**Background**

We are a specialist maker of radio-controlled aircraft and sell through hobby dealers. Club pilots want a ready-to-fly racing quadcopter of the 250 class, flown by a live picture from its nose. They fly over grass and gravel, crash often and repair at the field. We expect to build 3,000 a year. It is a middle-priced product: cost matters, but so does the way it flies.

We have a workshop for cutting, turning, printing and assembly. Regular suppliers cover mouldings, sheet metal, castings, extrusions, circuit boards, springs and electronics.

**Goals**

- Ready-to-fly mass of 600 g at most, without a recording camera.
- Carry a recording camera of up to 80 g, shielded from motor vibration, and feed it the live video.
- Sustained thrust of at least 2.5 times the flying weight with that camera.
- At least 8 minutes of hover with that camera.
- Control and a 5.8 GHz picture out to 400 m.
- A pack change without tools.
- A broken arm replaced at the field with hand tools and no soldering.
- Nose and tail easy to tell apart in the air and at dusk.

**Constraints**

- Motor diagonal of 300 mm at most.
- With propellers fitted and no recording camera, it fits a case 400 x 400 x 110 mm inside.
- Three-cell lithium packs, 11.1 V, with XT60 plugs.
- The flight controller mounts on the usual 30.5 mm square of M3 holes.
- At least 10 mm of ground clearance.
- Centre of mass within 10 mm of the rotors' centre, fore and aft, with and without the recording camera.
- A low pack must warn the pilot and must never stop the motors.
- Dry weather, up to 30 °C; motors below 100 °C.

The designer's answer:

## What the brief asks of the airframe

I design for 490 g ready to fly, or 570 g (5.6 N) with the recording camera. The load cases are:

- **Thrust:** 5 N up at each motor on a fresh pack, 4.5 N after the first seconds.
- **Landing:** just over twice the weight on one foot, 12 N.
- **Recording camera:** 20 N x 80/570 = 2.8 N at full thrust.

Crashes have no fixed load, so what breaks must be quick to change.

## Choosing the layout

| Choice | Taken | Alternative, and why it loses |
|---|---|---|
| Arms | Four separate arms | One cross-shaped plate: one break scraps it, and all four motors must come off |
| Propellers | 6 inch | 5 inch: needs about 1.2 times the hover power, which cuts 9 minutes to less than 8 |
| Battery | On edge inside the body | On the roof: the mass centre rises 32 mm x 122/490 = 8 mm. Under the belly: it covers the controllers' plugs |
| Power distribution | The main deck is the circuit board | A separate board on a plate: 109 cm² x 1.5 mm of laminate adds 23 g |
| Plates | Phenolic laminate | Carbon epoxy: about eight times stiffer, but it conducts beside live pins and screens the receiver's aerial |
| Arm material | Carbon epoxy | Phenolic laminate: 6 g lighter for the four, but it breaks in a light crash and rings at about 43 Hz, slow enough to trouble the flight controller |

The motors stand at x ±93.5 and y ±97.5 mm, a 270 mm diagonal. The 152 mm discs clear each other by 35 mm fore and aft and 43 mm sideways. They turn between the levels of deck and roof, so the body must stay narrow at nose and tail. Of the upright pieces the camera plate comes closest, 5 mm from the blade tips.

## Rotors: torque, current and heat

A motor of 2280 rpm/V gives 4.2 mN m/A. Full throttle takes 0.050 N m, or 12 A. A fresh pack drives 13.3 A, within the speed controller's 15 A for 10 s. The motor's own ball bearings and shaft clip carry the thrust.

Hover takes 3.6 A at 8,200 rpm: 4.2 mN m/A x 3.6 A x 859 rad/s = 13 W, plus 3.5 W lost. That is 66 W for four, or 83 W with the recording camera, plus 5 W for electronics. Using 80% of a 1500 mAh pack gives 13.3 Wh / 88 W = 9 minutes.

Clockwise rotors have left-hand nuts, so drag tightens them.

## Arms that come off with three screws

Each arm is of carbon epoxy, 3 mm thick and 17 mm wide at its neck. It is clamped between the lower plate and the deck. An open fork in its root straddles two 2.5 mm dowels, which set its angle. With two bolts and one post screw out, it slides outward.

- **Stress in flight:** 5 N x 85.5 mm over the bolt row (18.3 mm net width, 27.4 mm³) is 16 MPa.
- **Stress on landing:** 12 N x 100 mm at the same row is 44 MPa.
- **Lift:** 5 x 77³ / (3 x 55,000 x 43) = 0.3 mm. Phenolic laminate at 7 GPa would give 2.5 mm.

At about 400 MPa, which allows for the holes, the arm breaks under 400 x 27.4 / 85.5 = 128 N at the motor, about 23 times the craft's weight. Phenolic laminate, at about 100 MPa, would break under 32 N, about six times the weight.

Carbon conducts. The deck therefore has no copper on its underside within 1 mm of the arms, and none in any layer within 1 mm of the bolts, posts and dowels that touch them. The battery's planes run down the middle, where the arms leave 32 mm.

## A body round the battery

Eight 40 mm posts separate deck and roof. The pack, 100 x 20 x 30 mm, slides in between the tail posts, which leave 23 mm. A cradle stops it and a strap holds it down. The light bar crosses the tail as a bridge 3.5 mm high, and the pack passes 0.5 mm above it.

The flight camera looks out between the nose posts. The recording camera rides above on a tray with four hollow silicone dampers. The video aerial stands at the tail, clear of the plates.

## How each piece is made at 3,000 a year

| Piece | Material | Process, and what it asks of the shape |
|---|---|---|
| Top, lower, side and camera plates, tray | Phenolic laminate | Routed; inside corners of at least 0.9 mm radius, or relief holes; dowel seats reamed |
| Arms | Carbon epoxy sheet | Routed along the fibres, with the dust drawn off; inside corners as above; edges of the lead slot smoothed, so that they don't chafe the motor leads |
| Main deck, light board | FR4 | Circuit boards, routed in panels |
| Posts | Aluminium 6061 | Sawn, turned, tapped at both ends, anodised |
| Feet, battery cradle | PA6 | Moulded; draft and cored bosses |
| Propellers | PA6-GF30 | Moulded; one tool for each hand |
| Antenna cap and dish, lens plugs | ABS | Moulded; thin, even walls in cap and dish |
| Light lenses | PC | Extruded channel, sawn to length |

Bought complete: motors, speed controllers, flight controller, receiver, camera, video transmitter, aerial, pack, connectors, dampers and fasteners.

## Wiring that unplugs

The XT60 opens at the tail. Battery current, 4 x 13.3 A plus about 0.5 A, runs through a 60 A fuse and the deck's planes to four sockets underneath. Each speed controller is taped under its arm, in the propeller's wash, and has one plug to the deck, reached through the lower plate's window. The three motor leads drop through a slot in the arm and end in 2.8 mm bullet plugs that pass the same slot.

The flight controller reads the pack's voltage. Below 10.5 V it sounds a buzzer and warns the handset. Low voltage never cuts the power.

After plugging in, the flight controller keeps the motors off until the pilot arms them, by moving a switch on the handset from off to on at zero throttle. The receiver is set to fall silent when it loses the radio link, not to repeat the last command. After 1 s of silence the flight controller stops the motors, and they stay off until armed again.

## Building and repairing it

1. Fit motor, foot and speed controller to each arm.
2. Solder the sockets under the deck; add cradle, light bar and end posts.
3. Press nuts and dowels into the lower plate. Lay on the arms, then the deck, and bolt from above.
4. Fit the middle posts, controller plugs, camera, flight controller and side plates.
5. Close the roof, then add tray, aerial and propellers.

To change an arm, the pilot pulls one plug and removes three screws. One bolt of each arm lies about 1.5 mm inside the roof's edge, so it needs the short leg of a hex key.

## Check against the brief

| Target | Verdict |
|---|---|
| 600 g | My estimate from the pieces is 524 g, above the 490 g design mass; with 16 g more for new motors it is 540 g, which meets the limit; to be weighed |
| 80 g camera, shielded, with video | Carried, with a video plug beside the tray; damping to be tested |
| Thrust 2.5 times weight | Missed: 18 / 5.6 = 3.2 at the motors' 12 A peak, but 1.9 at their rated 7 A. Motors rated for 11 A would give 18 x 11/12 / 6.1 = 2.7 at 620 g with the camera, the most that 8 minutes of hover allow. That leaves 620 - 524 - 80 = 16 g for what they add, or 4 g each, to be weighed and tested |
| 8 minutes of hover | 9 worked out at 570 g; at 620 g, 83 W x (620/570)^1.5 + 5 W = 99 W leaves barely 8; to be tested |
| 400 m | To be tested; the carbon arms lie about 30 mm below the receiver's aerial and may screen it a little |
| Pack change without tools | Met: strap and plug |
| Arm change, no soldering | Met: three screws and a plug; motor, foot and speed controller then move to the new arm, held by screws, tape and bullet plugs |
| Nose and tail told apart | Orange propellers and white lamps ahead, black propellers and red lamps behind; the lamps and their colours aren't in the model yet; to be tested |
| 300 mm diagonal | Met: 270 mm |
| Case 400 x 400 x 110 mm | Met: 339 x 347 x 97 mm |
| 11.1 V pack, XT60 | Met: three-cell pack, XT60 socket on the deck |
| 30.5 mm square | Met: four 3.2 mm holes in the deck, 30.5 mm apart |
| 10 mm clearance | Met: about 13 mm, under the speed controllers |
| Mass centre within 10 mm | Estimated 7 mm aft without the recording camera, 1 mm ahead with it; to be tested |
| Low-pack warning, no cut-off | Met: buzzer and handset warn below 10.5 V; neither pack nor speed controllers cut off |
| Motors below 100 °C | 30 + 27 W / 0.4 W/K = 98 °C at full throttle; little margin, to be tested |
| Cost at 3,000 a year | Not worked out; it needs the suppliers' prices |

Weak spots I must still settle:

- **The arms ring close to the rotors' speed in hover.** I estimate 43 Hz x √(55/7) = 120 Hz, against 8,200 / 60 = 137 turns a second. The propellers must be balanced, and the shaking at the flight controller measured. If it upsets the gyro, the board needs soft mounts in place of its nylon spacers, or the arms must be made stiff enough to ring well above the rotors' speed in hover.
- The motors rely on the propellers' wash and cannot carry 12 A in still air. The cooling of the new motors must be worked out as well.
- A cracked deck costs a whole circuit board. Carbon arms pass more of a crash on to it, so drop tests must show which breaks first. If it is the deck, the arms must be redrawn to give way sooner.
- Unplugging the pack is the only isolation; in the air the pilot disarms by radio. The plug sits between the rear propellers, so the pilot's safety there rests on the flight controller's arming. That and the stop on a lost link must be tested, first with the propellers off.

The model that follows still has 7 A motors. Motors rated for 11 A have to be found at 18 + 4 = 22 g each at most. Any wider than the present 23 mm would meet the foot's screw, and the arm's pad would have to be redrawn. Please hold the release until the motors are changed, and until they, the arms, the arming and the stop on a lost link are tested.

design.py (build123d, millimetres) builds the pieces and their assembly, and ends with product, the parts list, where each made piece names the folder of its shop programs. Its other words: bodies: what moves as one, the first standing still; joins: how the copies of a body hold; joints: a tree, each at 0 in the pose drawn; cables: drawn only; order: each copy with the way it comes from, and how far; show: about six seconds of the product at work; in_place: wound, tied or threaded where it sits; yearly: how many are made in a year; spec: the ratings, loads, sizes and flows of such a product; drives: what moves each axis; tools: tool points with their payload; balances: it walks, flies, swims or balances. Part 1 of 2:

FILE: design.py
"""250-class FPV racing quadcopter. The nose points to -x, the left side is -y, the rotors lie round the origin."""
import functools
import math

from build123d import *


UP = (Align.CENTER, Align.CENTER, Align.MIN)
DOWN = (Align.CENTER, Align.CENTER, Align.MAX)
SIDES = (-1, 1)

# Rotors: front left, front right, rear right, rear left
MOTOR_X, MOTOR_Y = 93.5, 97.5
CORNERS = [(-1, -1), (-1, 1), (1, 1), (1, -1)]
ROTORS = ["front left", "front right", "rear right", "rear left"]
BLADE_ANGLES = [-20, 29, 2, 11]
ARM_ANGLE = 47.5

# Sheets and levels
PLATE_T, ARM_T, BOARD_T = 1.5, 3, 1.6
FOOT_H, BAY_H = 20, 40
Z_LOWER = FOOT_H - PLATE_T
Z_ARM = FOOT_H + ARM_T
Z_DECK = Z_ARM + BOARD_T
Z_ROOF = Z_DECK + BAY_H
Z_TOP = Z_ROOF + PLATE_T
M3_HOLE, M2_HOLE = 3.2, 2.2
CORNER_R = 1                        # inside corners that the router leaves
MOULD_PLAY = 0.3                    # across a glued seat between plastic pieces

# Standoffs
POST_D, POST_THREAD, POST_DRILL, POST_CHAMFER = 5, 8, 10.5, 0.3
NOSE_POST_X, TAIL_POST_X, END_POST_Y = -85.5, 87, 14
MID_POST = (40, 21)
END_POSTS = [(x, s * END_POST_Y) for x in (NOSE_POST_X, TAIL_POST_X) for s in SIDES]
MID_POSTS = [(sx * MID_POST[0], sy * MID_POST[1]) for sx, sy in CORNERS]

# Arm, measured along it from the motor's axis and across it toward the waist of the body
ARM_PAD = [(18.5, 3), (6.5, 12.5), (-9, 13), (-18, 8.3)]
ARM_ROOT = [(-104, 12), (-100, -11), (-95, -17), (-89, -17), (-83, -11)]
ARM_BOLTS = [(-85.5, -6), (-85.5, 6)]
DOWELS_AT, DOWEL_D, DOWEL_L = (-89.5, -96), 2.5, 6  # they locate and clock the arm by a fork in its root
DOWEL_SEAT, FORK_W, DOWEL_HOLE = DOWEL_D - 0.02, DOWEL_D + 0.1, DOWEL_D + 0.3  # reamed in the lower plate, routed in the arm, drilled in the deck
DOWEL_RISE = 4                      # pressed to this height over the lower plate, so that they end inside the deck
PRESS_NUT_D, PRESS_NUT_H, PRESS_NUT_SEAT, PRESS_NUT_SHANK = 6.3, 1.5, 4.2, 0.9
FOOT_AT = 14.5
LEAD_SLOT_AT, LEAD_SLOT = -23, (7, 3)
CLIP_HOLE_D = 6
FOOT_D, FOOT_TIP_D, FOOT_THREAD, FOOT_CORE = 7, 6.4, 9, 17.5

# Top plate: half outline from nose to tail, then its openings
TOP_OUTLINE = [(-91, 0), (-88, 22), (-30, 34), (30, 34), (90, 22.5), (94, 0)]
VENT_COUNT, VENT_PITCH, VENT_W = 5, 7.2, 3
VENT_FROM, VENT_TO = (-15, 1.5), (-11, 14.5)
WINDOW_XS, WINDOW = (-25, 29), (9, 19.5)
SLOT_Y, STRAP_SLOT, TAIL_SLOT = 19.3, (11, 40.5, 2.5), (64, 30, 3)  # middle, length, width
BRACKET_X, BRACKET_L, BRACKET_Y, BRACKET_W, BRACKET_LEG = 64.5, 33.5, 12.3, 2.8, (4, 7)
SPARE_HOLES, SPARE_D = [(-24, 21.5), (-24, 27.5), (39.5, 27.5), (45.5, 16.7)], 3
ANTENNA_X, ANTENNA_EAR_R, SMA_HOLE = 92, 5.8, 6.5

# Main deck and lower plate
WING = [(58, 24.5), (34.5, 48), (16.5, 30)]
DECK_NOSE, DECK_TAIL_Y = [(-92, 0), (-89, 19.5)], 19.7
DECK_WINDOW = [(57, 10.3), (75, 10.3), (75, 18.4), (57, 21.2)]  # it passes the battery's strap
DECK_EAR_Y = 25                     # the ears under the light bar
LOWER_OUTLINE = [(51, 27.5), (31.5, 46), (14, 28.5)]
LOWER_WINDOW, LOWER_WINDOW_R = (83, 33), 5  # it opens on the speed controllers' plugs
STACK_X, STACK_PITCH = -44, 30.5    # standard flight controller pattern, M3
STACK = [(STACK_X + sx * STACK_PITCH / 2, sy * STACK_PITCH / 2) for sx, sy in CORNERS]

# Upright plates and their tabs
SIDE_Y, SIDE_L, SIDE_TAB_X, SIDE_TAB = 26.75, 60, 14, 8
SIDE_VENT_XS, SIDE_VENT_Z, SIDE_VENT_LEAN = (6.5, 20), (11, 22), 4
HOLDER_X, HOLDER_W, HOLDER_TAB_Y, HOLDER_TAB, HOLDER_HOLE = -80.25, 35, 7, 6, 17.5
TAB_PLAY, RELIEF_R = 0.3, 0.9
TAB_SLOT_W = PLATE_T + TAB_PLAY

# Dampers and camera tray
DAMPER_XS, DAMPER_Y = (-69.5, -39.5), 10.5
DAMPERS = [(x, s * DAMPER_Y) for x in DAMPER_XS for s in SIDES]
DAMPER_H, DAMPER_BALL_D, DAMPER_FLANGE_D, DAMPER_FLANGE_T, DAMPER_NECK_D, DAMPER_BORE = 8, 11, 10, 1.5, 6, 3.6
DAMPER_WALL = 1
Z_TRAY = Z_TOP + DAMPER_H
TRAY_OUTLINE = [(-91.5, 0), (-89, 17), (-36, 18), (-32.5, 14.5), (-32.5, 7), (-36, 3.5), (-45, 3.5)]
TRAY_SLOT, TRAY_SLOT_Y = (-54.5, 18, 2.2), 12

# Bought motor 1806, heights from the top of the arm
MOTOR_D, BASE_FOOT_D, BASE_TAPER, BASE_T = 23, 21.5, 2, 3
TUBE_D, TUBE_STEP_D, SHAFT_D = 7, 8.4, 2
MOTOR_HOLES = [(8, 45), (6, 135), (8, 225), (6, 315)]  # radius, angle: the 12 x 16 mm M2 pattern
BASE_VENT_R, BASE_VENT_D, BASE_VENT_ANGLES = 7.6, 4, (0, 90, 270)
NOTCH_W, NOTCH_R = 5.4, 7.4
PHASE_D, PHASE_PITCH, Z_PHASE = 1.4, 1.5, 2.4
SLEEVE_AT, SLEEVE_L, SLEEVE_WALL = -9.5, 8.5, 0.4
STATOR_D, STATOR_H, Z_STATOR, TEETH = 18, 6, 5, 12
STATOR_HUB_D, TOOTH_W, SHOE_T, SHOE_GAP, COIL_RISE = 9.4, 1.3, 0.8, 1.1, 1.3
Z_TUBE = Z_STATOR + STATOR_H
MAGNETS, MAGNET_W, MAGNET_H, AIR_GAP = 14, 3.4, 7, 0.25
Z_MAGNET = Z_STATOR + (STATOR_H - MAGNET_H) / 2
RING_BORE, RING_CHAMFER, Z_RING, Z_CAP = 21, 0.15, 3.8, 12.7
Z_SPIGOT = Z_MAGNET + MAGNET_H
CAP_RIM, CAP_TOP_D, Z_CAP_TOP, SEAT_D, Z_SEAT = 0.6, 17, 14.7, 10, 15.5
CAP_BOSS_D, CAP_LAND_D, CAP_RECESS_D, Z_CEILING = 6, 3, 19, 12.9
CAP_WINDOWS, CAP_WINDOW_R, CAP_WINDOW_W, CAP_WINDOW_ARC = 6, 7.3, 3.6, 18
STUD_D, STUD_PITCH, STUD_H, STUD_PLAIN, STUD_CHAMFER, RELIEF_D, RELIEF_W = 5, 0.8, 12, 3.9, 0.6, 3.9, 1.6
Z_SHAFT, CLIP_D, CLIP_T = -1.6, 4, 0.7

# Propeller 6 x 3 inch and its nut
HUB_D, HUB_H, HUB_BORE = 14, 6, 5.15
HUB_CORES, HUB_CORE_R, HUB_CORE_D, HUB_CORE_H = 6, 4.75, 2, 4.4
NOSE_LAND, TAIL_LAND = 0.6, 0.5
BLADE = [  # radius, width ahead of and behind the blade's axis, pitch angle, height of the underside, thickness
    (4, 4.4, 4.2, 22, 2.6, 2.4),
    (10, 5.4, 4.7, 22, 2.2, 2.3),
    (20, 7, 6.1, 21.5, 1.6, 2),
    (30, 8, 7, 19.5, 1.3, 1.8),
    (40, 8.6, 7, 16.5, 1.4, 1.6),
    (50, 9, 6.2, 13.5, 1.8, 1.4),
    (60, 8.7, 4.7, 11.5, 2.3, 1.25),
    (66, 7.9, 3.5, 10.5, 2.6, 1.15),
    (70, 6.4, 2.6, 10, 2.8, 1.05),
    (73, 4.3, 1.8, 9.5, 2.9, 0.95),
    (76, 0.9, 0.9, 9, 3, 0.85),
]
NUT_H, NUT_FLANGE_D, NUT_FLANGE_T, NUT_D, NUT_FLANK_R = 12, 10, 1, 8.6, 30
NUT_SHOULDER, NUT_TIP_R = (2.4, 10.4), 2.6
NUT_THREAD, NUT_DRILL, NUT_PIN_D, NUT_PIN_Z = 7.3, 8.8, 1.5, 8.3

# Antenna
DOME_D, DOME_H, DOME_R, SHELL_WALL, SHELL_DRAFT = 36, 11.5, 8.5, 1.2, 2
Z_DOME, DISH_RIM, DISH_H, DISH_NECK_D, DISH_NECK_H, DISH_LIP = 85.5, 2.5, 5, 6.4, 3.5, 1.2
COAX_D, LOBE_R, LOBE_WIRE = 3.6, 6, 0.8
SMA_D, SMA_PITCH, SMA_AF, SMA_NUT_T, SMA_JACK_H, SMA_PLUG_H = 6.35, 0.706, 8, 1.8, 7, 8  # SMA, 1/4-36
JACK_FLANGE_T, JACK_UNDER = 2, 4    # under the top plate, with the U.FL plug of its lead
Z_SMA = Z_TOP + 2.5

# Light bar: two wings, joined by a low bridge over which the battery slides
BAR_X, BAR_L, BAR_H, BAR_TAB_Y, BAR_TAB, BAR_TAB_H = 89.7, 120, 8, 8, 5, 1.5
BAR_GAP, BRIDGE_H, BAR_TAB_PLAY = 2 * END_POST_Y - POST_D, 3.5, 0.5
LENS_DEPTH, LENS_WALL, PLUG_T, PLUG_TONGUE = 3.2, 0.8, 2.5, 2
LENS_Y, LENS_L = (BAR_L + BAR_GAP) / 4, (BAR_L - BAR_GAP) / 2 - 2 * PLUG_T
LAMP_PITCH, BAR_PADS_AT, BAR_PAD_PITCH = 8, -18.3, 3.6
TIE_Y, TIE_W, TIE_T, TIE_HEAD = 22.4, 2.5, 1, (4.5, 4.6, 3.5)

# Flight camera
CAMERA_BOARD, CAMERA_T, CAMERA_PITCH, CAMERA_SPACER, LENS_D, LENS_REACH = 36, 1.2, 28, 11, 16.5, 23.5
CAMERA_X = HOLDER_X + PLATE_T / 2 + CAMERA_SPACER
Z_CAMERA = Z_DECK + BAY_H / 2
CAMERA_HOLES = [(sy * CAMERA_PITCH / 2, Z_CAMERA + sz * CAMERA_PITCH / 2) for sy, sz in CORNERS]

# Electronics in the bay
TAPE_T, PAD = 1, (24, 16)
FC_SIZE, FC_SPACER, PIN_PITCH, PIN_W, HEADER_X, HEADER_T = 36, 14, 2.54, 0.64, 12.5, 2.5
FC_RADIO_PORT, FC_SUPPLY_PORT, FC_PORT_H = (-15.8, 5), (0, 15.8), 2.9
Z_FC = Z_DECK + FC_SPACER
Z_HEADER = Z_FC + BOARD_T + HEADER_T
SERVO_PLUG_H, SERVO_COLUMNS = 14, (-2.5, -1.5, -0.5, 0.5)  # outputs 1 to 4 of the six, in the order of the rotors
THROTTLE_PINS = (8, 5, 6, 7)        # the rotors' pins in the deck's eight-way socket
WALL_Y, Z_RADIO = SIDE_Y - PLATE_T / 2, 53  # receiver and transmitter are taped inside the side plates
RECEIVER, RECEIVER_X, AERIAL_D, AERIAL_L, AERIAL_ANGLE = (28, 8, 20), 12, 1.2, 31, 12
VTX, VTX_SWITCH_X = (30, 7, 18), 5
RECEIVER_Y, VTX_Y = TAPE_T + RECEIVER[1] / 2 - WALL_Y, WALL_Y - TAPE_T - VTX[1] / 2
AV_PLUG, AV_PLUG_PROUD = (4, 10, 8), 5.5
AV_PLUG_X = WINDOW_XS[0] + WINDOW[0] / 2 - AV_PLUG[0] / 2
FC_PORT, CAMERA_PORT, AV_PORT, VTX_PORT, BAR_PORT = (-15.5, -16.5), (-64, 7.8), (-20, 17), (-8, 21), (79.5, -15.5)
Z_PORT, PORT_PITCH = Z_DECK + 6, 2  # JST PH

# Speed controllers under the arms, and their MR30 sockets under the deck
ESC, ESC_AT, ESC_TAPE, ESC_AXIS, ESC_LEAD_PITCH = (25, 13, 5.5), -61.5, (22, 10), 2.2, 2.2
Z_ESC = FOOT_H - TAPE_T
BULLET_D, BULLET_PIN, BULLET_PITCH, BULLET_SOCKET, BULLET_PLUG = 2, 5, 3.5, (3.2, 7), (2.8, 8)  # the plug passes the arm's slot
MR30, MR30_PITCH, MR30_NOSE, MR30_PLUG_L, MR30_COVER_L = (4, 11.5, 5.3), 3.5, 6.1, 9, 4  # MR30PW-FB and MR30-M
MR30_LEGS, MR30_LEG_HOLE, MR30_LUG_AT, MR30_LUG_PITCH, MR30_LUG_HOLE = 8.05, 1.9, 5, 13, 1
MR30_MIDDLE, MR30_GRID = 5, (5, 17)
MR30_PLACES = [(MR30_MIDDLE + sx * MR30_GRID[0] / 2, sy * MR30_GRID[1] / 2) for sx, sy in CORNERS]
Z_MR30 = Z_ARM - MR30[2] / 2

# The battery stands on edge in the bay, and slides in between the tail posts. It balances a recording camera on the tray; without one the craft is 7 mm tail-heavy.
BATTERY, BATTERY_X, BATTERY_LEAD_Z, BATTERY_LEAD_D = (100, 20, 30), 30, 10, 3.2
GRIP_T, GRIP_W, GRIP_RISE, STRAP_W, STRAP_T = 1, 18, 19, 16, 0.8
STRAP_X, SPINE_W = (DECK_WINDOW[0][0] + DECK_WINDOW[1][0]) / 2, 2 * DECK_WINDOW[0][1]
CRADLE_W, CRADLE_H, CRADLE_WALL, CRADLE_DRAFT, CRADLE_FLARE = 22, 23, 1.8, 1, (4, 0.9)
CRADLE_LIFT, CRADLE_FLOOR = 1.8, 3  # underside and top of its floor, which roofs the sockets' pins
CRADLE_FRONT, CRADLE_KNEE, CRADLE_MOUTH, CRADLE_END = BATTERY_X - BATTERY[0] / 2 - GRIP_T, -5, 54, BAR_X - 1.5
CRADLE_RIBS, CRADLE_RIB_T, CRADLE_R = (-10, 18, 34, 50, 66, 87), 1, 0.6
BOSSES, BOSS_D, BOSS_H, BOSS_WEB, BOSS_PILOT, BOSS_HOLE = [(-25, 0), (49, -15), (49, 15)], 5, 7, 3.6, 1.8, 2.4
Z_BATTERY = Z_DECK + CRADLE_FLOOR + GRIP_T
# Its XT60 socket hangs under the deck and opens at the tail's edge
XT60, XT60_X, XT60_PITCH, XT60_DEPTH, XT60_GRIP, XT60_COVER = (18.4, 15.5, 8.2), 78, 7.2, 7, 8, 6  # XT60PW-M and XT60H-F
XT60_LEGS, XT60_LEG_HOLE, XT60_LUG_AT, XT60_LUG_PITCH = 16.4, 2.7, 6, 13.5
XT60_MOUTH, Z_XT60 = XT60_X + XT60_LEGS, Z_ARM - XT60[2] / 2


def closed(half):
    """A whole outline from its half on +y."""
    return half + [(x, -y) for x, y in reversed(half) if y]


def paired(points):
    return [(x, s * y) for x, y in points for s in SIDES]


def on_arm(corner, along, across):
    """The place in plan of a point on the arm at that corner."""
    c, s = math.cos(math.radians(ARM_ANGLE)), math.sin(math.radians(ARM_ANGLE))
    return corner[0] * (MOTOR_X + along * c - across * s), corner[1] * (MOTOR_Y + along * s + across * c)


def from_motor(x, y):
    """A point of the rear right quarter, along and across its arm."""
    return tuple(Vector(x - MOTOR_X, y - MOTOR_Y).rotate(Axis.Z, -ARM_ANGLE))[:2]


def polar(radius, angle):
    return radius * math.cos(math.radians(angle)), radius * math.sin(math.radians(angle))


BOLTS = [on_arm(corner, *bolt) for corner in CORNERS for bolt in ARM_BOLTS]
FEET = [on_arm(corner, FOOT_AT, 0) for corner in CORNERS]
DOWELS = [on_arm(corner, along, 0) for corner in CORNERS for along in DOWELS_AT]


def tab_slots():
    """The slots, alike in deck and top plate, for the side plates and the camera plate."""
    with BuildSketch() as slots:
        with GridLocations(2 * SIDE_TAB_X, 2 * SIDE_Y, 2, 2):
            SlotCenterToCenter(SIDE_TAB, TAB_SLOT_W)
        with Locations(*paired([(HOLDER_X, HOLDER_TAB_Y)])):
            SlotCenterToCenter(HOLDER_TAB, TAB_SLOT_W, rotation=90)
    return slots.sketch


def upright_blank(width, tab_at, tab):
    """A plate as high as the bay, with two tabs above and two below, relieved so that its shoulders seat."""
    with BuildSketch() as blank:
        Rectangle(width, BAY_H)
        fillet(blank.vertices(), CORNER_R)
        with GridLocations(2 * tab_at, 0, 2, 1):
            Rectangle(tab, BAY_H + 2 * PLATE_T)
            with GridLocations(tab + 2 * RELIEF_R, BAY_H, 2, 2):
                Circle(RELIEF_R, mode=Mode.SUBTRACT)
    return blank.sketch


# ---------------------------------------------------------------- frame

def make_top_plate():
    with BuildPart() as plate:
        with BuildSketch() as outline:
            Polygon(*closed(TOP_OUTLINE)[::-1], align=None)
            with Locations((ANTENNA_X, 0)):
                Circle(ANTENNA_EAR_R)
            fillet([v for v in outline.vertices() if v.X < ANTENNA_X + 3], CORNER_R)
        extrude(amount=PLATE_T)
        with BuildSketch() as openings:
            (x0, y0), (x1, y1), w = VENT_FROM, VENT_TO, VENT_W / 2
            with Locations(*[(k * VENT_PITCH, 0) for k in range(VENT_COUNT)]):
                Polygon((x0 - w, y0), (x0 + w, y0), (x1 + w, y1), (x1 - w, y1), align=None)
            with Locations((BRACKET_X, BRACKET_Y)):
                Rectangle(BRACKET_L, BRACKET_W, align=(Align.CENTER, Align.MAX))
                with GridLocations(BRACKET_L - BRACKET_LEG[0], 0, 2, 1):
                    Rectangle(*BRACKET_LEG, align=(Align.CENTER, Align.MAX))
            for x, length, width in (STRAP_SLOT, TAIL_SLOT):
                with Locations((x, SLOT_Y)):
                    Rectangle(length, width)
            mirror(about=Plane.XZ)
            with Locations(*[(x, 0) for x in WINDOW_XS]):
                Rectangle(*WINDOW)
            fillet(openings.vertices(), CORNER_R)
        extrude(amount=PLATE_T, mode=Mode.SUBTRACT)
        extrude(tab_slots(), PLATE_T, mode=Mode.SUBTRACT)
        for places, d in ((END_POSTS + MID_POSTS, M3_HOLE), (paired(SPARE_HOLES), SPARE_D), (DAMPERS, DAMPER_NECK_D), ([(ANTENNA_X, 0)], SMA_HOLE)):
            with Locations(*places):
                Hole(d / 2)
    return plate.part


def make_main_deck():
    """The deck is the power distribution board. Its copper keeps 1 mm clear of the carbon arms, and of the bolts, posts and dowels that touch them."""
    tail = BAR_X + BOARD_T + LENS_DEPTH
    with BuildPart() as deck:
        with BuildSketch() as outline:
            Polygon(*closed(DECK_NOSE + [(-x, y) for x, y in WING] + WING[::-1] + [(BAR_X, DECK_TAIL_Y), (BAR_X, DECK_EAR_Y), (tail, DECK_EAR_Y)])[::-1], align=None)
            Polygon(*DECK_WINDOW, align=None, mode=Mode.SUBTRACT)
            Polygon(*[(x, -y) for x, y in DECK_WINDOW[::-1]], align=None, mode=Mode.SUBTRACT)
            fillet(outline.vertices(), CORNER_R)
            with Locations(*paired([(BAR_X + BOARD_T / 2, BAR_TAB_Y)])):
                SlotCenterToCenter(BAR_TAB, BOARD_T + BAR_TAB_PLAY, rotation=90, mode=Mode.SUBTRACT)
            with Locations(*paired([(XT60_X + XT60_LUG_AT, XT60_LUG_PITCH / 2)])):
                SlotOverall(1.7, 0.6, mode=Mode.SUBTRACT)
        extrude(amount=BOARD_T)
        extrude(tab_slots(), BOARD_T, mode=Mode.SUBTRACT)
        legs = [(x, y + k * MR30_PITCH) for x, y in MR30_PLACES for k in (-1, 0, 1)]
        lugs = [(x + sx * MR30_LUG_AT, y + s * MR30_LUG_PITCH / 2) for (x, y), (sx, _) in zip(MR30_PLACES, CORNERS) for s in SIDES]
        for places, d in ((END_POSTS + MID_POSTS + BOLTS + STACK, M3_HOLE), (DOWELS, DOWEL_HOLE), (BOSSES, BOSS_HOLE),
                          (paired([(XT60_X, XT60_PITCH / 2)]), XT60_LEG_HOLE), (legs, MR30_LEG_HOLE), (lugs, MR30_LUG_HOLE)):
            with Locations(*places):
                Hole(d / 2)
    return deck.part


def make_lower_plate():
    """It carries the arms' dowels and press nuts."""
    with BuildPart() as plate:
        with BuildSketch() as outline:
            Polygon(*closed([(-x, y) for x, y in LOWER_OUTLINE] + LOWER_OUTLINE[::-1])[::-1], align=None)
            fillet(outline.vertices(), 2)
            RectangleRounded(*LOWER_WINDOW, LOWER_WINDOW_R, mode=Mode.SUBTRACT)
        extrude(amount=PLATE_T)
        for places, d in ((MID_POSTS, M3_HOLE), (BOLTS, PRESS_NUT_SEAT), (DOWELS, DOWEL_SEAT)):
            with Locations(*places):
                Hole(d / 2)
    return plate.part


def make_arm():
    """One arm serves all four corners: two of them lie turned over. With its three screws out, its fork slides off the dowels."""
    with BuildPart() as arm:
        with BuildSketch() as outline:
            Polygon(*ARM_PAD, *ARM_ROOT, *[(x, -y) for x, y in ARM_PAD[::-1]], align=None)
            fillet(outline.vertices(), 2)
            SlotCenterPoint((ARM_ROOT[0][0], 0), (DOWELS_AT[0], 0), FORK_W, mode=Mode.SUBTRACT)
            fillet(outline.vertices().filter_by(lambda v: v.X < DOWELS_AT[1] and abs(v.Y) < FORK_W), CORNER_R)
            with Locations((LEAD_SLOT_AT, 0)):
                SlotOverall(*LEAD_SLOT, rotation=90, mode=Mode.SUBTRACT)
            (outer, start), (inner, _) = MOTOR_HOLES[:2]
            with PolarLocations((outer + inner) / 2, 4, start):
                SlotCenterToCenter(outer - inner, M2_HOLE, mode=Mode.SUBTRACT)
        extrude(amount=ARM_T)
        for places, d in (([*ARM_BOLTS, from_motor(*MID_POST), (FOOT_AT, 0)], M3_HOLE), ([(0, 0)], CLIP_HOLE_D)):
            with Locations(*places):
                Hole(d / 2)
    return arm.part


def make_side_plate():
    with BuildPart() as plate:
        extrude(upright_blank(SIDE_L, SIDE_TAB_X, SIDE_TAB), PLATE_T)
        with BuildSketch() as vents:
            (low, high), w, lean = SIDE_VENT_Z, VENT_W / 2, SIDE_VENT_LEAN / 2
            with Locations(*[(s * x, -BAY_H / 2) for x in SIDE_VENT_XS for s in SIDES]):
                Polygon((-lean - w, low), (-lean + w, low), (lean + w, high), (lean - w, high), align=None)
            fillet(vents.vertices(), CORNER_R)
        extrude(amount=PLATE_T, mode=Mode.SUBTRACT)
    return plate.part


def make_camera_plate():
    with BuildPart() as plate:
        extrude(upright_blank(HOLDER_W, HOLDER_TAB_Y, HOLDER_TAB), PLATE_T)
        Hole(HOLDER_HOLE / 2)
        with GridLocations(CAMERA_PITCH, CAMERA_PITCH, 2, 2):
            Hole(M2_HOLE / 2)
    return plate.part


def make_camera_tray():
    with BuildPart() as tray:
        with BuildSketch() as outline:
            Polygon(*closed(TRAY_OUTLINE)[::-1], align=None)
            fillet(outline.vertices(), 2)
            with Locations(*paired([(TRAY_SLOT[0], TRAY_SLOT_Y)])):
                SlotOverall(*TRAY_SLOT[1:], mode=Mode.SUBTRACT)
        extrude(amount=PLATE_T)
        with Locations(*DAMPERS):
            Hole(DAMPER_NECK_D / 2)
    return tray.part


def make_standoff():
    with BuildPart() as post:
        Cylinder(POST_D / 2, BAY_H, align=UP)
        chamfer(post.edges().filter_by(GeomType.CIRCLE), POST_CHAMFER)
        with Locations(Pos(Z=BAY_H), Rot(X=180)):
            Hole(3 / 2, POST_THREAD)
            Hole(2.5 / 2, POST_DRILL)
    return post.part


def make_foot(tapped=True):
    """Its top face lies on z = 0."""
    with BuildPart() as foot:
        Cone(FOOT_TIP_D / 2, FOOT_D / 2, FOOT_H, align=DOWN)
        fillet(foot.edges().sort_by(Axis.Z)[0], 1.2)
        Cone(2.1 / 2, 2.5 / 2, FOOT_CORE, align=DOWN, mode=Mode.SUBTRACT)
        if tapped:
            Hole(2.5 / 2, FOOT_THREAD + 2)
            Hole(3 / 2, FOOT_THREAD)
    return foot.part


def make_battery_cradle():
    """It guides the pack, stops it at the front, and keeps it off the deck's solder joints; z = 0 is the deck."""
    half, (flare_l, flare_w) = CRADLE_W / 2, CRADLE_FLARE
    with BuildPart() as pocket:
        with BuildSketch(Plane.XY.offset(CRADLE_FLOOR)):
            Polygon(*closed([(CRADLE_FRONT, half), (CRADLE_MOUTH - flare_l, half), (CRADLE_MOUTH + 1, half + flare_w)])[::-1], align=None)
        extrude(amount=CRADLE_H, taper=-CRADLE_DRAFT)
        fillet([edge for edge in pocket.edges() if edge.center().Z < CRADLE_H and edge.center().X < CRADLE_MOUTH], CRADLE_R)
    with BuildPart() as cradle:
        with BuildSketch(Plane.XY.offset(CRADLE_LIFT)):
            Polygon(*closed([(CRADLE_FRONT - CRADLE_WALL, half + CRADLE_WALL), (CRADLE_MOUTH, half + CRADLE_WALL)])[::-1], align=None)
        extrude(amount=CRADLE_H - CRADLE_LIFT, taper=CRADLE_DRAFT)
        with BuildSketch(Plane.XZ):
            Polygon((CRADLE_KNEE, CRADLE_H), (BOSSES[1][0] - BOSS_D, BOSS_H), (CRADLE_END, BOSS_H), (CRADLE_END, CRADLE_H), align=None)
        extrude(amount=CRADLE_W, both=True, mode=Mode.SUBTRACT)
        with BuildSketch(Plane.XY.offset(CRADLE_LIFT)):
            with Locations((CRADLE_END, 0)):
                Rectangle(CRADLE_END - CRADLE_MOUTH + 1, BATTERY[1], align=(Align.MAX, Align.CENTER))
        extrude(amount=CRADLE_FLOOR - CRADLE_LIFT)
        with Locations(*[(x, 0) for x in CRADLE_RIBS]):
            Box(CRADLE_RIB_T, GRIP_W, CRADLE_LIFT, align=UP)
        with BuildSketch(Plane.XY.offset(CRADLE_LIFT)):  # webs from the bosses to the walls
            with Locations(BOSSES[0]):
                Rectangle(BOSS_D, BOSS_WEB, align=(Align.MIN, Align.CENTER))
            with Locations(BOSSES[1]):
                Rectangle(BOSS_WEB, BOSSES[2][1] - BOSSES[1][1], align=(Align.CENTER, Align.MIN))
        extrude(amount=BOSS_H - CRADLE_LIFT, taper=CRADLE_DRAFT)
        with Locations(*BOSSES):
            Cylinder(BOSS_D / 2, CRADLE_LIFT, align=UP)
            with Locations((0, 0, CRADLE_LIFT)):
                Cone(BOSS_D / 2, BOSS_D / 2 - 0.1, BOSS_H - CRADLE_LIFT, align=UP)
            Hole(BOSS_PILOT / 2)
        add(pocket.part, mode=Mode.SUBTRACT)
    return cradle.part


def make_damper():
    """A hollow ball with a button at each end; z = 0 is its middle."""
    ball, groove = DAMPER_H / 2, DAMPER_H / 2 + PLATE_T
    end, flange, neck = groove + DAMPER_FLANGE_T, DAMPER_FLANGE_D / 2, DAMPER_NECK_D / 2
    with BuildPart() as damper:
        with BuildSketch(Plane.XZ) as section:
            with BuildLine():
                ThreePointArc((neck + 1.2, -ball), (DAMPER_BALL_D / 2, 0), (neck + 1.2, ball))
                for s in SIDES:
                    Polyline((neck + 1.2, s * ball), (neck, s * ball), (neck, s * groove), (flange, s * groove), (flange, s * end), (DAMPER_BORE / 2, s * end), (DAMPER_BORE / 2, s * ball))
                ThreePointArc((DAMPER_BORE / 2, -ball), (DAMPER_BALL_D / 2 - DAMPER_WALL, 0), (DAMPER_BORE / 2, ball))
            make_face()
            fillet([v for v in section.vertices() if abs(v.X - flange) < 0.01 and abs(v.Y) > groove + 0.01], 0.8)
        revolve(axis=Axis.Z)
    return damper.part


# ---------------------------------------------------------------- motor, bought complete; its bearings are left undrawn

def make_motor_base():
    with BuildPart() as base:
        with BuildSketch(Plane.XZ):
            Polygon((0, 0), (BASE_FOOT_D / 2, 0), (MOTOR_D / 2, BASE_TAPER), (MOTOR_D / 2, BASE_T), (TUBE_STEP_D / 2, BASE_T), (TUBE_STEP_D / 2, Z_STATOR),
                    (TUBE_D / 2, Z_STATOR), (TUBE_D / 2, Z_TUBE), (0, Z_TUBE), align=None)
        revolve(axis=Axis.Z)
        Hole((SHAFT_D + 0.05) / 2)
        with Locations(*[polar(*hole) for hole in MOTOR_HOLES]):
            Hole(2 / 2)
        with BuildSketch():
            with Locations(*[polar(BASE_VENT_R, angle) for angle in BASE_VENT_ANGLES]):
                Circle(BASE_VENT_D / 2)
            SlotCenterPoint((-MOTOR_D / 2, 0), (-NOTCH_R, 0), NOTCH_W)  # the way out for the three leads
        extrude(amount=BASE_T, mode=Mode.SUBTRACT)
    return base.part


def make_stator_core():
    with BuildPart() as core:
        with BuildSketch():
            Circle(STATOR_D / 2)
            Circle(STATOR_D / 2 - SHOE_T, mode=Mode.SUBTRACT)
            with PolarLocations(STATOR_D / 2, TEETH, 180 / TEETH):
                Rectangle(4 * SHOE_T, SHOE_GAP, mode=Mode.SUBTRACT)
            with PolarLocations(0, TEETH):
                Rectangle((STATOR_D - SHOE_T) / 2, TOOTH_W, align=(Align.MIN, Align.CENTER))
            Circle(STATOR_HUB_D / 2)
            Circle(TUBE_D / 2, mode=Mode.SUBTRACT)
        extrude(amount=STATOR_H)
    return core.part


def make_winding():
    """Twelve coils, each wider at its outer end, and the ring of their links below."""
    inner, outer = STATOR_HUB_D / 2 + 0.1, STATOR_D / 2 - SHOE_T - 0.25
    with BuildPart() as coil:
        for radius, width in ((inner, 2.3), (outer, 3.7)):
            with BuildSketch(Plane.YZ.offset(radius)):
                with Locations((0, STATOR_H / 2)):
                    RectangleRounded(width, STATOR_H + 2 * COIL_RISE, 1)
        loft()
        Box(STATOR_D, TOOTH_W, STATOR_H, align=UP, mode=Mode.SUBTRACT)
    with BuildPart() as winding:
        with PolarLocations(0, TEETH):
            add(coil.part)
        with BuildSketch(Plane.XY.offset(-0.4)):
            Circle(inner + 0.9)
            Circle(inner + 0.3, mode=Mode.SUBTRACT)
        extrude(amount=-0.6)
    return winding.part


def make_lead_sleeve():
    """Shrunk over the three leads where they leave the base; the origin is its inner end."""
    width, height = NOTCH_W, PHASE_D + 2 * SLEEVE_WALL
    with BuildPart() as sleeve:
        with BuildSketch(Plane.YZ):
            SlotOverall(width, height)
            SlotOverall(width - 2 * SLEEVE_WALL, PHASE_D, mode=Mode.SUBTRACT)
        extrude(amount=-SLEEVE_L)
    return sleeve.part


def make_bell_cap():
    """Cap, propeller stud, shaft and clip. Left-hand and right-hand caps differ only in their M5 thread."""
    stud, top, shaft = STUD_D / 2, Z_SEAT + STUD_H, SHAFT_D / 2
    relief, spigot = Z_SEAT + STUD_PLAIN, RING_BORE / 2
    with BuildPart() as cap:
        with BuildSketch(Plane.XZ):
            Polygon((0, Z_SHAFT), (shaft, Z_SHAFT), (shaft, -CLIP_T), (CLIP_D / 2, -CLIP_T), (CLIP_D / 2, 0), (shaft, 0), (shaft, Z_TUBE),
                    (CAP_LAND_D / 2, Z_TUBE), (CAP_LAND_D / 2, Z_SPIGOT), (spigot, Z_SPIGOT), (spigot, Z_CAP),
                    (MOTOR_D / 2, Z_CAP), (MOTOR_D / 2, Z_CAP + CAP_RIM), (CAP_TOP_D / 2, Z_CAP_TOP), (SEAT_D / 2, Z_CAP_TOP), (SEAT_D / 2, Z_SEAT),
                    (stud, Z_SEAT), (stud, relief), (RELIEF_D / 2, relief), (RELIEF_D / 2, relief + RELIEF_W), (stud, relief + RELIEF_W),
                    (stud, top - STUD_CHAMFER), (stud - STUD_CHAMFER, top), (0, top), align=None)
        revolve(axis=Axis.Z)
        with BuildSketch(Plane.XY.offset(Z_SPIGOT)):
            Circle(CAP_RECESS_D / 2)
            Circle(CAP_BOSS_D / 2, mode=Mode.SUBTRACT)
        extrude(amount=Z_CEILING - Z_SPIGOT, mode=Mode.SUBTRACT)
        with BuildSketch(Plane.XY.offset(Z_CEILING)):
            with PolarLocations(0, CAP_WINDOWS):
                SlotArc(Edge.make_circle(CAP_WINDOW_R, start_angle=0, end_angle=CAP_WINDOW_ARC), CAP_WINDOW_W)
        extrude(amount=Z_SEAT - Z_CEILING, mode=Mode.SUBTRACT)
    return cap.part


def make_flux_ring():
    """The steel ring with its fourteen magnets, north and south in turn."""
    with BuildPart() as ring:
        Cylinder(MOTOR_D / 2, Z_CAP - Z_RING, align=UP)
        Hole(RING_BORE / 2)
        chamfer(ring.edges().group_by(Axis.Z)[-1], RING_CHAMFER)
        with BuildSketch(Plane.XY.offset(Z_MAGNET - Z_RING)):
            with PolarLocations(0, MAGNETS):
                Rectangle((RING_BORE + MOTOR_D) / 4, MAGNET_W, align=(Align.MIN, Align.CENTER))
            Circle(STATOR_D / 2 + AIR_GAP, mode=Mode.SUBTRACT)
        extrude(amount=MAGNET_H)
    return ring.part


# ---------------------------------------------------------------- propeller

def underside(row, y):
    """Height of the blade's flat underside at y."""
    return row[4] + y * math.tan(math.radians(row[3]))


@functools.cache
def make_propeller(clockwise=False):
    with BuildPart() as blade:
        for row in BLADE:
            radius, ahead, behind, _, _, thick = row
            back = [(0, NOSE_LAND), (0.08, NOSE_LAND + 0.55 * (thick - NOSE_LAND)), (0.33, thick), (0.68, TAIL_LAND + 0.68 * (thick - TAIL_LAND)), (1, TAIL_LAND)]
            back = [(y := ahead - share * (ahead + behind), underside(row, y) + rise) for share, rise in back]
            with BuildSketch(Plane.YZ.offset(radius)):
                with BuildLine():
                    Spline(*back)
                    Polyline(back[-1], (-behind, underside(row, -behind)), (ahead, underside(row, ahead)), back[0])
                make_face()
        loft()
    with BuildPart() as propeller:
        Cylinder(HUB_D / 2, HUB_H, align=UP, rotation=(0, 0, 90))
        with PolarLocations(0, 2):
            add(blade.part)
        Hole(HUB_BORE / 2)
        with PolarLocations(HUB_CORE_R, HUB_CORES):
            Cylinder(HUB_CORE_D / 2, HUB_CORE_H, align=UP, mode=Mode.SUBTRACT)
        if clockwise:
            mirror(about=Plane.XZ, mode=Mode.REPLACE)
    return propeller.part


def make_propeller_nut():
    """Domed M5 nut with a cross hole for a tommy bar; it comes with the motor."""
    with BuildPart() as nut:
        with BuildSketch(Plane.XZ):
            with BuildLine():
                Polyline((0, NUT_H), (0, 0), (NUT_FLANGE_D / 2, 0), (NUT_FLANGE_D / 2, NUT_FLANGE_T), (NUT_D / 2, NUT_FLANGE_T))
                RadiusArc((NUT_D / 2, NUT_FLANGE_T), NUT_SHOULDER, -NUT_FLANK_R)
                RadiusArc(NUT_SHOULDER, (0, NUT_H), -NUT_TIP_R)
            make_face()
        revolve(axis=Axis.Z)
        with Locations(Rot(X=180)):
            Hole(STUD_D / 2, NUT_THREAD)
            Hole((STUD_D - STUD_PITCH) / 2, NUT_DRILL)
        with Locations(Pos(Z=NUT_PIN_Z) * Rot(X=90)):
            Hole(NUT_PIN_D / 2)
    return nut.part


# ---------------------------------------------------------------- antenna and light bar

def dome_section(inset):
    radius, height = DOME_D / 2 - inset, DOME_H - inset
    with BuildSketch(Plane.XZ) as section:
        Polygon((0, 0), (radius, 0), (radius - height * math.tan(math.radians(SHELL_DRAFT)), height), (0, height), align=None)
        fillet(section.vertices().group_by(Axis.Y)[-1].sort_by(Axis.X)[-1], DOME_R - inset)
    return section.sketch


def make_antenna_cap():
    with BuildPart() as cap:
        revolve(dome_section(0), Axis.Z)
        revolve(dome_section(SHELL_WALL), Axis.Z, mode=Mode.SUBTRACT)
    return cap.part


def make_antenna_dish():
    """The cap stands on z = 0, round a lip; the neck is glued on the coax."""
    rim, neck, bore = DOME_D / 2, DISH_NECK_D / 2, (COAX_D + MOULD_PLAY) / 2
    lip = rim - SHELL_WALL - MOULD_PLAY / 2
    with BuildPart() as dish:
        with BuildSketch(Plane.XZ) as section:
            Polygon((rim, 0), (lip, 0), (lip - 0.05, DISH_LIP), (lip - 0.95, DISH_LIP), (lip - 1, SHELL_WALL - DISH_RIM), (bore, SHELL_WALL - DISH_H), (bore, -DISH_H - DISH_NECK_H),
                    (neck - 0.15, -DISH_H - DISH_NECK_H), (neck, -DISH_H + 0.2), (rim - 0.8, -DISH_RIM), (rim - 0.05, 0.7 - DISH_RIM), align=None)
            fillet([v for v in section.vertices() if min(abs(v.X - neck), abs(v.X - lip + 1)) < 0.01], 0.8)
        revolve(axis=Axis.Z)
    return dish.part


def make_cloverleaf():
    """Three wire lobes on a semi-rigid coax; z = 0 is the rim of the cap."""
    with BuildPart() as element:
        with BuildSketch(Plane.XY.offset(Z_SMA + SMA_PLUG_H - 3 - Z_DOME)):
            Circle(COAX_D / 2)
        extrude(amount=Z_DOME - Z_SMA - SMA_PLUG_H + 3 + 5.5)
        with Locations((0, 0, 3.5)):
            with PolarLocations(LOBE_R + 0.8, 3):
                Torus(LOBE_R, LOBE_WIRE / 2, rotation=(40, 0, 0))
    return element.part


def make_sma_plug():
    with BuildPart() as plug:
        with BuildSketch():
            RegularPolygon(SMA_AF / 2, 6, major_radius=False)
        extrude(amount=SMA_PLUG_H - 2)
        Cylinder(5.6 / 2, SMA_PLUG_H, align=UP)
        Cylinder(SMA_D / 2, Z_TOP + SMA_JACK_H - Z_SMA, align=UP, mode=Mode.SUBTRACT)
        with Locations((0, 0, SMA_PLUG_H)):
            Hole(COAX_D / 2, 3)
    return plug.part


def make_sma_nut():
    with BuildPart() as nut:
        with BuildSketch():
            RegularPolygon(SMA_AF / 2, 6, major_radius=False)
        extrude(amount=SMA_NUT_T)
        Hole(SMA_D / 2)
    return nut.part


def make_antenna_jack():
    """The origin is where its flange meets the top plate."""
    with BuildPart() as jack:
        with BuildSketch():
            RegularPolygon(SMA_AF / 2, 6, major_radius=False)
        extrude(amount=-JACK_FLANGE_T)
        Cylinder(3 / 2, JACK_UNDER, align=DOWN)
        Cylinder(SMA_D / 2, PLATE_T + SMA_JACK_H, align=UP)
    return jack.part


def make_light_board():
    """It stands on y = 0 with its lamps toward +z."""
    with BuildPart() as board:
        with BuildSketch() as outline:
            Rectangle(BAR_L, BAR_H, align=(Align.CENTER, Align.MIN))
            with Locations((0, BRIDGE_H)):
                Rectangle(BAR_GAP, BAR_H, align=(Align.CENTER, Align.MIN), mode=Mode.SUBTRACT)
            fillet(outline.vertices().group_by(Axis.Y)[1], CORNER_R)
            with GridLocations(2 * BAR_TAB_Y, 0, 2, 1):
                Rectangle(BAR_TAB, BAR_TAB_H, align=(Align.CENTER, Align.MAX))
                with GridLocations(BAR_TAB + 1.2, 0, 2, 1):
                    Circle(0.6, mode=Mode.SUBTRACT)
        extrude(amount=BOARD_T)
    return board.part


def lens_section():
    half, inner = BAR_H / 2, BAR_H / 2 - LENS_WALL
    return [(-half, 0), (-inner, 0), (-inner, LENS_DEPTH - LENS_WALL), (inner, LENS_DEPTH - LENS_WALL), (inner, 0), (half, 0),
            (half, LENS_DEPTH - 0.5), (half - 0.5, LENS_DEPTH), (0.5 - half, LENS_DEPTH), (-half, LENS_DEPTH - 0.5)]


def make_light_lens():
    with BuildPart() as lens:
        with BuildSketch(Plane.YZ):
            Polygon(*lens_section(), align=None)
        extrude(amount=LENS_L / 2, both=True)
    return lens.part


def make_lens_plug():
    """Its head lies above z = 0, its tongue below."""
    with BuildPart() as plug:
        Box(LENS_DEPTH, BAR_H, PLUG_T, align=(Align.MIN, Align.CENTER, Align.MIN))
        fillet(plug.edges().filter_by(Axis.Z).group_by(Axis.X)[-1], 0.8)
        Box(LENS_DEPTH - LENS_WALL - MOULD_PLAY, BAR_H - 2 * LENS_WALL - MOULD_PLAY, PLUG_TONGUE, align=(Align.MIN, Align.CENTER, Align.MAX))
    return plug.part


# ---------------------------------------------------------------- bought units

def make_cable_tie():
    """Round a wing of the light bar and an ear of the deck, with its head below; the origin is the lower front corner of the loop's inside."""
    length, height = BOARD_T + LENS_DEPTH, BOARD_T + BAR_H
    with BuildPart() as tie:
        with BuildSketch(Plane.XZ):
            with Locations((length / 2, height / 2)):
                RectangleRounded(length + 2 * TIE_T, height + 2 * TIE_T, TIE_T)
                Rectangle(length, height, mode=Mode.SUBTRACT)
        extrude(amount=TIE_W / 2, both=True)
        Box(*TIE_HEAD, align=DOWN)
    return tie.part


def make_camera_board():
    """The lens side lies on z = 0; the processor and the socket are behind."""
    with BuildPart() as board:
        with BuildSketch():
            RectangleRounded(CAMERA_BOARD, CAMERA_BOARD, 1)
        extrude(amount=-CAMERA_T)
        with GridLocations(CAMERA_PITCH, CAMERA_PITCH, 2, 2):
            Hole(M2_HOLE / 2)
        with Locations((0, 0, -CAMERA_T)):
            Box(10, 10, 1.2, align=DOWN)
            with Locations((0, -12)):
                Box(8, 4, 4, align=DOWN)
    return board.part


def make_camera_lens():
    with BuildPart() as lens:
        Box(16, 16, 4, align=UP)
        Cylinder(14 / 2, 13, align=UP)
        Cylinder(12 / 2, LENS_REACH, align=UP)  # M12 x 0.5
        with Locations((0, 0, LENS_REACH)):
            Cylinder(LENS_D / 2, 6, align=DOWN)
            Cone(4, LENS_D / 2 - 1.2, 1.5, align=DOWN, mode=Mode.SUBTRACT)
        with Locations((0, 0, LENS_REACH - 0.4)):
            Sphere(5.5, align=DOWN)
    return lens.part


def make_spacer(flats, length, thread):
    with BuildPart() as spacer:
        with BuildSketch():
            RegularPolygon(flats / 2, 6, major_radius=False)
        extrude(amount=length)
        Hole(thread / 2)
    return spacer.part


def make_flight_controller():
    with BuildPart() as board:
        with BuildSketch():
            RectangleRounded(FC_SIZE, FC_SIZE, 2.5)
        extrude(amount=BOARD_T)
        with GridLocations(STACK_PITCH, STACK_PITCH, 2, 2):
            Hole(M3_HOLE / 2)
        # processor, gyro and accelerometer, crystal, USB, receiver socket, supply socket, serial socket, output header
        for x, y, size in ((-2, 0, (7, 7, 1.4)), (4.5, 0, (4, 4, 0.9)), (-2, 7, (5, 3.2, 1)), (-14, -6, (8, 7.6, 3.9)), (*FC_RADIO_PORT, (4.4, 10, FC_PORT_H)),
                           (*FC_SUPPLY_PORT, (6, 4.4, FC_PORT_H)), (0, -15.8, (6, 4.4, FC_PORT_H)), (HEADER_X, 0, (3 * PIN_PITCH, 6 * PIN_PITCH, HEADER_T))):
            with Locations((x, y, BOARD_T)):
                Box(*size, align=UP)
        with Locations((HEADER_X, 0, BOARD_T + HEADER_T)):
            with GridLocations(PIN_PITCH, PIN_PITCH, 3, 6):
                Cylinder(PIN_W / 2, 6, align=UP)
    return board.part


def make_servo_plug():
    with BuildPart() as plug:
        Box(3 * PIN_PITCH, PIN_PITCH - 0.1, SERVO_PLUG_H, align=UP)
        chamfer(plug.edges().filter_by(Axis.Z).group_by(Axis.Y)[0], 0.6)  # the key
        with GridLocations(PIN_PITCH, 0, 3, 1):
            Cylinder(PIN_W / 2, 7, align=UP, mode=Mode.SUBTRACT)
    return plug.part


def make_speed_controller():
    """The taped back lies on z = 0. Three bullet sockets face the motor, toward +x; supply and signal leave at the other end."""
    length, width, thick = ESC
    with BuildPart() as unit:
        Box(length, width, thick - 1.2, align=DOWN)
        fillet(unit.edges().filter_by(Axis.X), 1)
        with BuildSketch(Plane.XY.offset(-thick)):
            with GridLocations(14, 3.7, 2, 3):
                Rectangle(5, 3)
            Rectangle(5, 5)
        extrude(amount=1.2)
        with Locations(Pos(length / 2, 0, -ESC_AXIS) * Rot(Y=90)):
            with GridLocations(0, BULLET_PITCH, 1, 3):
                Cylinder(BULLET_SOCKET[0] / 2, BULLET_SOCKET[1], align=UP)
                Cylinder(BULLET_D / 2, BULLET_SOCKET[1], align=UP, mode=Mode.SUBTRACT)
    return unit.part


def make_bullet_plug():
    """Its sleeved cup stands on z = 0, its pin below."""
    with BuildPart() as plug:
        Cylinder(BULLET_PLUG[0] / 2, BULLET_PLUG[1], align=UP)
        Cylinder(BULLET_D / 2, BULLET_PIN, align=DOWN)
        chamfer(plug.edges().sort_by(Axis.Z)[0], 0.4)
    return plug.part


def keyed_section(size, inset):
    """The outline of an XT60 or MR30, seen along x: two corners are cut off."""
    with BuildSketch() as section:
        Rectangle(size[1] - 2 * inset, size[2] - 2 * inset)
        chamfer(section.vertices().group_by(Axis.X)[0], 0.3 * size[2] - inset / 2)
    return Plane.YZ * section.sketch


def make_controller_socket():
    """Its nose points to +x from the origin; its legs rise through the deck."""
    reach = MR30[2] / 2 + BOARD_T + 1
    with BuildPart() as socket:
        extrude(keyed_section(MR30, 0), -MR30[0])
        extrude(keyed_section(MR30, 0.6), MR30_NOSE)
        with Locations(Rot(Y=90)):
            with GridLocations(0, MR30_PITCH, 1, 3):
                Cylinder(0.9, MR30_LEGS + 0.9, align=DOWN)
                Cylinder(BULLET_D / 2, MR30_NOSE, align=UP, mode=Mode.SUBTRACT)
        with Locations((-MR30_LEGS, 0, 0)):
            with GridLocations(0, MR30_PITCH, 1, 3):
                Cylinder(0.8, reach, align=UP)
        with Locations((MR30_LUG_AT - MR30_LEGS, 0, 0)):
            Box(1.8, MR30_LUG_PITCH + 1, 1, align=UP)
            with GridLocations(0, MR30_LUG_PITCH, 1, 2):
                Cylinder(0.4, reach, align=UP)
    return socket.part


def make_controller_plug():
    """Shroud, three pins, and the cover over their solder cups."""
    with BuildPart() as plug:
        extrude(keyed_section(MR30, 0.3), MR30_PLUG_L + MR30_COVER_L)
        extrude(keyed_section(MR30, 0), MR30_PLUG_L)
        extrude(keyed_section(MR30, 0.6), MR30_NOSE, mode=Mode.SUBTRACT)
        with Locations(Pos(X=MR30_NOSE) * Rot(Y=90)):
            with GridLocations(0, MR30_PITCH, 1, 3):
                Cylinder(BULLET_D / 2, BULLET_PIN, align=DOWN)
    return plug.part


def make_receiver():
    """Its pins face forward; its aerial reaches aft of the side plate, into the open part of the bay."""
    length = RECEIVER[0]
    with BuildPart() as unit:
        Box(*RECEIVER)
        fillet(unit.edges().filter_by(Axis.Y), 1.5)
        with Locations(Pos(X=-length / 2) * Rot(Y=90)):
            Box(6 * PIN_PITCH + 0.6, 2 * PIN_PITCH + 0.6, 5, align=UP, mode=Mode.SUBTRACT)
            with GridLocations(PIN_PITCH, PIN_PITCH, 6, 2):
                Cylinder(PIN_W / 2, 5, align=UP)
        with Locations(Pos(length / 2 - 0.5, 2) * Rot(Z=AERIAL_ANGLE) * Rot(Y=90)):
            Cylinder(AERIAL_D / 2, AERIAL_L, align=UP)
    return unit.part


def make_battery():
    """Three pouch cells in a sleeve, on edge, with the balance socket at the lead end."""
    length, thick, height = BATTERY
    with BuildPart() as pack:
        with BuildSketch(Plane.YZ):
            with Locations((0, height / 2)):
                with GridLocations(thick / 3, 0, 3, 1):
                    RectangleRounded(thick / 3, height, 1.5)
                Rectangle(thick - 3, height - 1)
        extrude(amount=length / 2, both=True)
        with Locations((length / 2, 0, 0.7 * height)):
            Box(3, 12, 4.5, align=(Align.MIN, Align.CENTER, Align.CENTER))
    return pack.part

def make_grip_pad():
    """Under the pack and up the cradle's front wall; the origin is the corner between them."""
    with BuildPart() as pad:
        Box(BATTERY[0], GRIP_W, GRIP_T, align=(Align.MIN, Align.CENTER, Align.MIN))
        Box(GRIP_T, GRIP_W, GRIP_RISE, align=(Align.MIN, Align.CENTER, Align.MIN))
        fillet(pad.edges().filter_by(Axis.Y).group_by(Axis.X)[0].sort_by(Axis.Z)[0], 0.9)
    return pad.part


def make_tape(length, width):
    with BuildPart() as tape:
        Box(length, width, TAPE_T, align=UP)
    return tape.part


def make_transmitter():
    """Sleeved board and shield. The channel switch on its upper edge is set with a pin through the long slot of the top plate."""
    with BuildPart() as unit:
        Box(*VTX)
        fillet(unit.edges().filter_by(Axis.X), 0.8)
        with Locations((VTX_SWITCH_X, SLOT_Y - VTX_Y, VTX[2] / 2 - 1)):
            Box(11, 2.4, 2, align=UP)
            with GridLocations(2, 0, 5, 1):
                Box(1, 1, 2.8, align=UP)
    return unit.part


def make_av_plug():
    with BuildPart() as plug:
        Box(*AV_PLUG, align=DOWN)
        with GridLocations(0, 2.5, 1, 3):
            Box(1.4, 1.4, 5, align=DOWN, mode=Mode.SUBTRACT)
    return plug.part


def make_battery_socket():
    """The origin is the middle of its mouth."""
    reach = XT60[2] / 2 + BOARD_T + 1
    with BuildPart() as socket:
        extrude(keyed_section(XT60, 0), XT60[0])
        extrude(keyed_section(XT60, 0.8), XT60_DEPTH, mode=Mode.SUBTRACT)
        with BuildSketch(Plane.YZ.offset(XT60_DEPTH)):
            with GridLocations(XT60_PITCH, 0, 2, 1):
                Circle(3.5 / 2)
        extrude(amount=1 - XT60_DEPTH)
        with Locations((XT60_LEGS, 0, 0)):
            with GridLocations(0, XT60_PITCH, 1, 2):
                Cylinder(2.5 / 2, reach, align=DOWN)
            with Locations((-XT60_LUG_AT, 0, 0)):
                with GridLocations(0, XT60_LUG_PITCH, 1, 2):
                    Box(1.1, 0.3, reach, align=DOWN)
    return socket.part


def make_battery_plug():
    """Nose, grip, and the cover over its solder cups."""
    with BuildPart() as plug:
        extrude(keyed_section(XT60, 0.4), -XT60_GRIP - XT60_COVER)
        extrude(keyed_section(XT60, 0), -XT60_GRIP)
        extrude(keyed_section(XT60, 0.8), XT60_DEPTH)
        with BuildSketch(Plane.YZ):
            with GridLocations(XT60_PITCH, 0, 2, 1):
                Circle(3.5 / 2)
        extrude(amount=XT60_DEPTH, mode=Mode.SUBTRACT)
    return plug.part


def make_strap():
    """A loop round the battery and the deck between its windows; its ends overlap on the right."""
    height = Z_BATTERY + BATTERY[2] - Z_ARM
    with BuildPart() as strap:
        with BuildSketch(Plane.YZ):
            with Locations((0, height / 2)):
                RectangleRounded(SPINE_W + 2 * STRAP_T, height + 2 * STRAP_T, STRAP_T)
                Rectangle(SPINE_W, height, mode=Mode.SUBTRACT)
            with Locations((SPINE_W / 2, height)):
                Rectangle(2 * STRAP_T, BATTERY[2], align=(Align.MIN, Align.MAX))
        extrude(amount=STRAP_W / 2, both=True)
    return strap.part


def make_screw(d, length, head_d, head_h, crown_d, key=None):
    """A crown smaller than the head gives a button or pan head; without a key it has a cross recess."""
    with BuildPart() as screw:
        with BuildSketch(Plane.XZ):
            with BuildLine():
                edge = 0.25 if crown_d < 0.6 * head_d else head_h - (head_d - crown_d) / 2
                Polyline((crown_d / 2, head_h), (0, head_h), (0, -length), (0.38 * d, -length), (d / 2, 0.12 * d - length), (d / 2, 0), (head_d / 2, 0), (head_d / 2, edge))
                SagittaArc((head_d / 2, edge), (crown_d / 2, head_h), -0.08 * (head_d - crown_d))
            make_face()
        revolve(axis=Axis.Z)
        with BuildSketch(Plane.XY.offset(head_h)):
            if key:
                RegularPolygon(key / 2, 6, major_radius=False)
            else:
                with PolarLocations(0, 2, angular_range=180):
                    Rectangle(d, d / 4)
        extrude(amount=-0.6 * head_h, mode=Mode.SUBTRACT)
    return screw.part


def make_button_screw(length):
    return make_screw(3, length, 5.7, 1.65, 2.5, 2)  # ISO 7380 M3


def make_press_nut():
    with BuildPart() as nut:
        Cylinder(PRESS_NUT_D / 2, PRESS_NUT_H, align=UP)
        Cylinder(PRESS_NUT_SEAT / 2, PRESS_NUT_SHANK, align=DOWN)
        Hole(3 / 2)
    return nut.part


def make_dowel():
    with BuildPart() as dowel:
        Cylinder(DOWEL_D / 2, DOWEL_L, align=UP)
        chamfer(dowel.edges().filter_by(GeomType.CIRCLE), DOWEL_D / 10)
    return dowel.part


# ---------------------------------------------------------------- places

def heading(corner):
    return math.degrees(math.atan2(corner[1] * math.sin(math.radians(ARM_ANGLE)), corner[0] * math.cos(math.radians(ARM_ANGLE))))


OVER = Rot(X=180)
MOTORS = [Pos(*on_arm(corner, 0, 0), Z_ARM) * Rot(Z=heading(corner)) for corner in CORNERS]
BELLS = [Pos(*on_arm(corner, 0, 0), Z_ARM) * Rot(Z=angle) for corner, angle in zip(CORNERS, BLADE_ANGLES)]
ARMS = [motor * (Pos(Z=-ARM_T) if sx == sy else OVER) for motor, (sx, sy) in zip(MOTORS, CORNERS)]
ESCS = [motor * Pos(ESC_AT, 0, Z_ESC - Z_ARM) for motor in MOTORS]
MR30S = [Pos(x + sx * MR30_LEGS, y, Z_MR30) * Rot(Z=90 - 90 * sx) for (x, y), (sx, _) in zip(MR30_PLACES, CORNERS)]
FC = Pos(STACK_X, 0, Z_FC) * Rot(Z=-90)
CAMERA = Location(Plane((CAMERA_X, 0, Z_CAMERA), x_dir=(0, 1, 0), z_dir=(-1, 0, 0)))
BAR = Location(Plane((BAR_X, 0, Z_DECK), x_dir=(0, 1, 0), z_dir=(1, 0, 0)))
PLUGS = [Location(Plane((BAR_X + BOARD_T, wing * LENS_Y + s * LENS_L / 2, Z_DECK + BAR_H / 2), x_dir=(1, 0, 0), z_dir=(0, s, 0))) for wing in SIDES for s in SIDES]
SOCKET = Pos(XT60_MOUTH, 0, Z_XT60) * Rot(Y=180)

if __name__ == "__main__":
    arm, standoff, foot, damper, side_plate = make_arm(), make_standoff(), make_foot(), make_damper(), make_side_plate()
    base, core, winding, sleeve, cap, ring = make_motor_base(), make_stator_core(), make_winding(), make_lead_sleeve(), make_bell_cap(), make_flux_ring()
    nut, lens, lens_plug, tie, dowel, press_nut = make_propeller_nut(), make_light_lens(), make_lens_plug(), make_cable_tie(), make_dowel(), make_press_nut()
    m3x8, m3x10, m3x12 = (make_button_screw(length) for length in (8, 10, 12))
    motor_screw, camera_screw, cradle_screw = make_screw(2, 6, 3.8, 2, 3.4, 1.5), make_screw(2, 5, 4, 1.6, 2.4), make_screw(2.2, 6.5, 4.2, 1.8, 2.8)
    board_spacer, camera_spacer = make_spacer(5, FC_SPACER, 3), make_spacer(3.2, CAMERA_SPACER, 2)
    esc, esc_tape, pad, servo_plug = make_speed_controller(), make_tape(*ESC_TAPE), make_tape(*PAD), make_servo_plug()
    bullet, esc_socket, esc_plug = make_bullet_plug(), make_controller_socket(), make_controller_plug()
    assembly = Compound(children=[
        Pos(Z=Z_ARM) * make_main_deck(),  # Main deck-1
        Pos(Z=Z_LOWER) * make_lower_plate(),  # Lower plate-1
        Pos(Z=Z_ROOF) * make_top_plate(),  # Top plate-1
        *[place * arm for place in ARMS],  # Arm
        *[Pos(0, s * SIDE_Y + PLATE_T / 2, Z_CAMERA) * Rot(X=90) * side_plate for s in SIDES],  # Side plate
        *[Pos(x, y, Z_DECK) * standoff for x, y in END_POSTS + MID_POSTS],  # Standoff
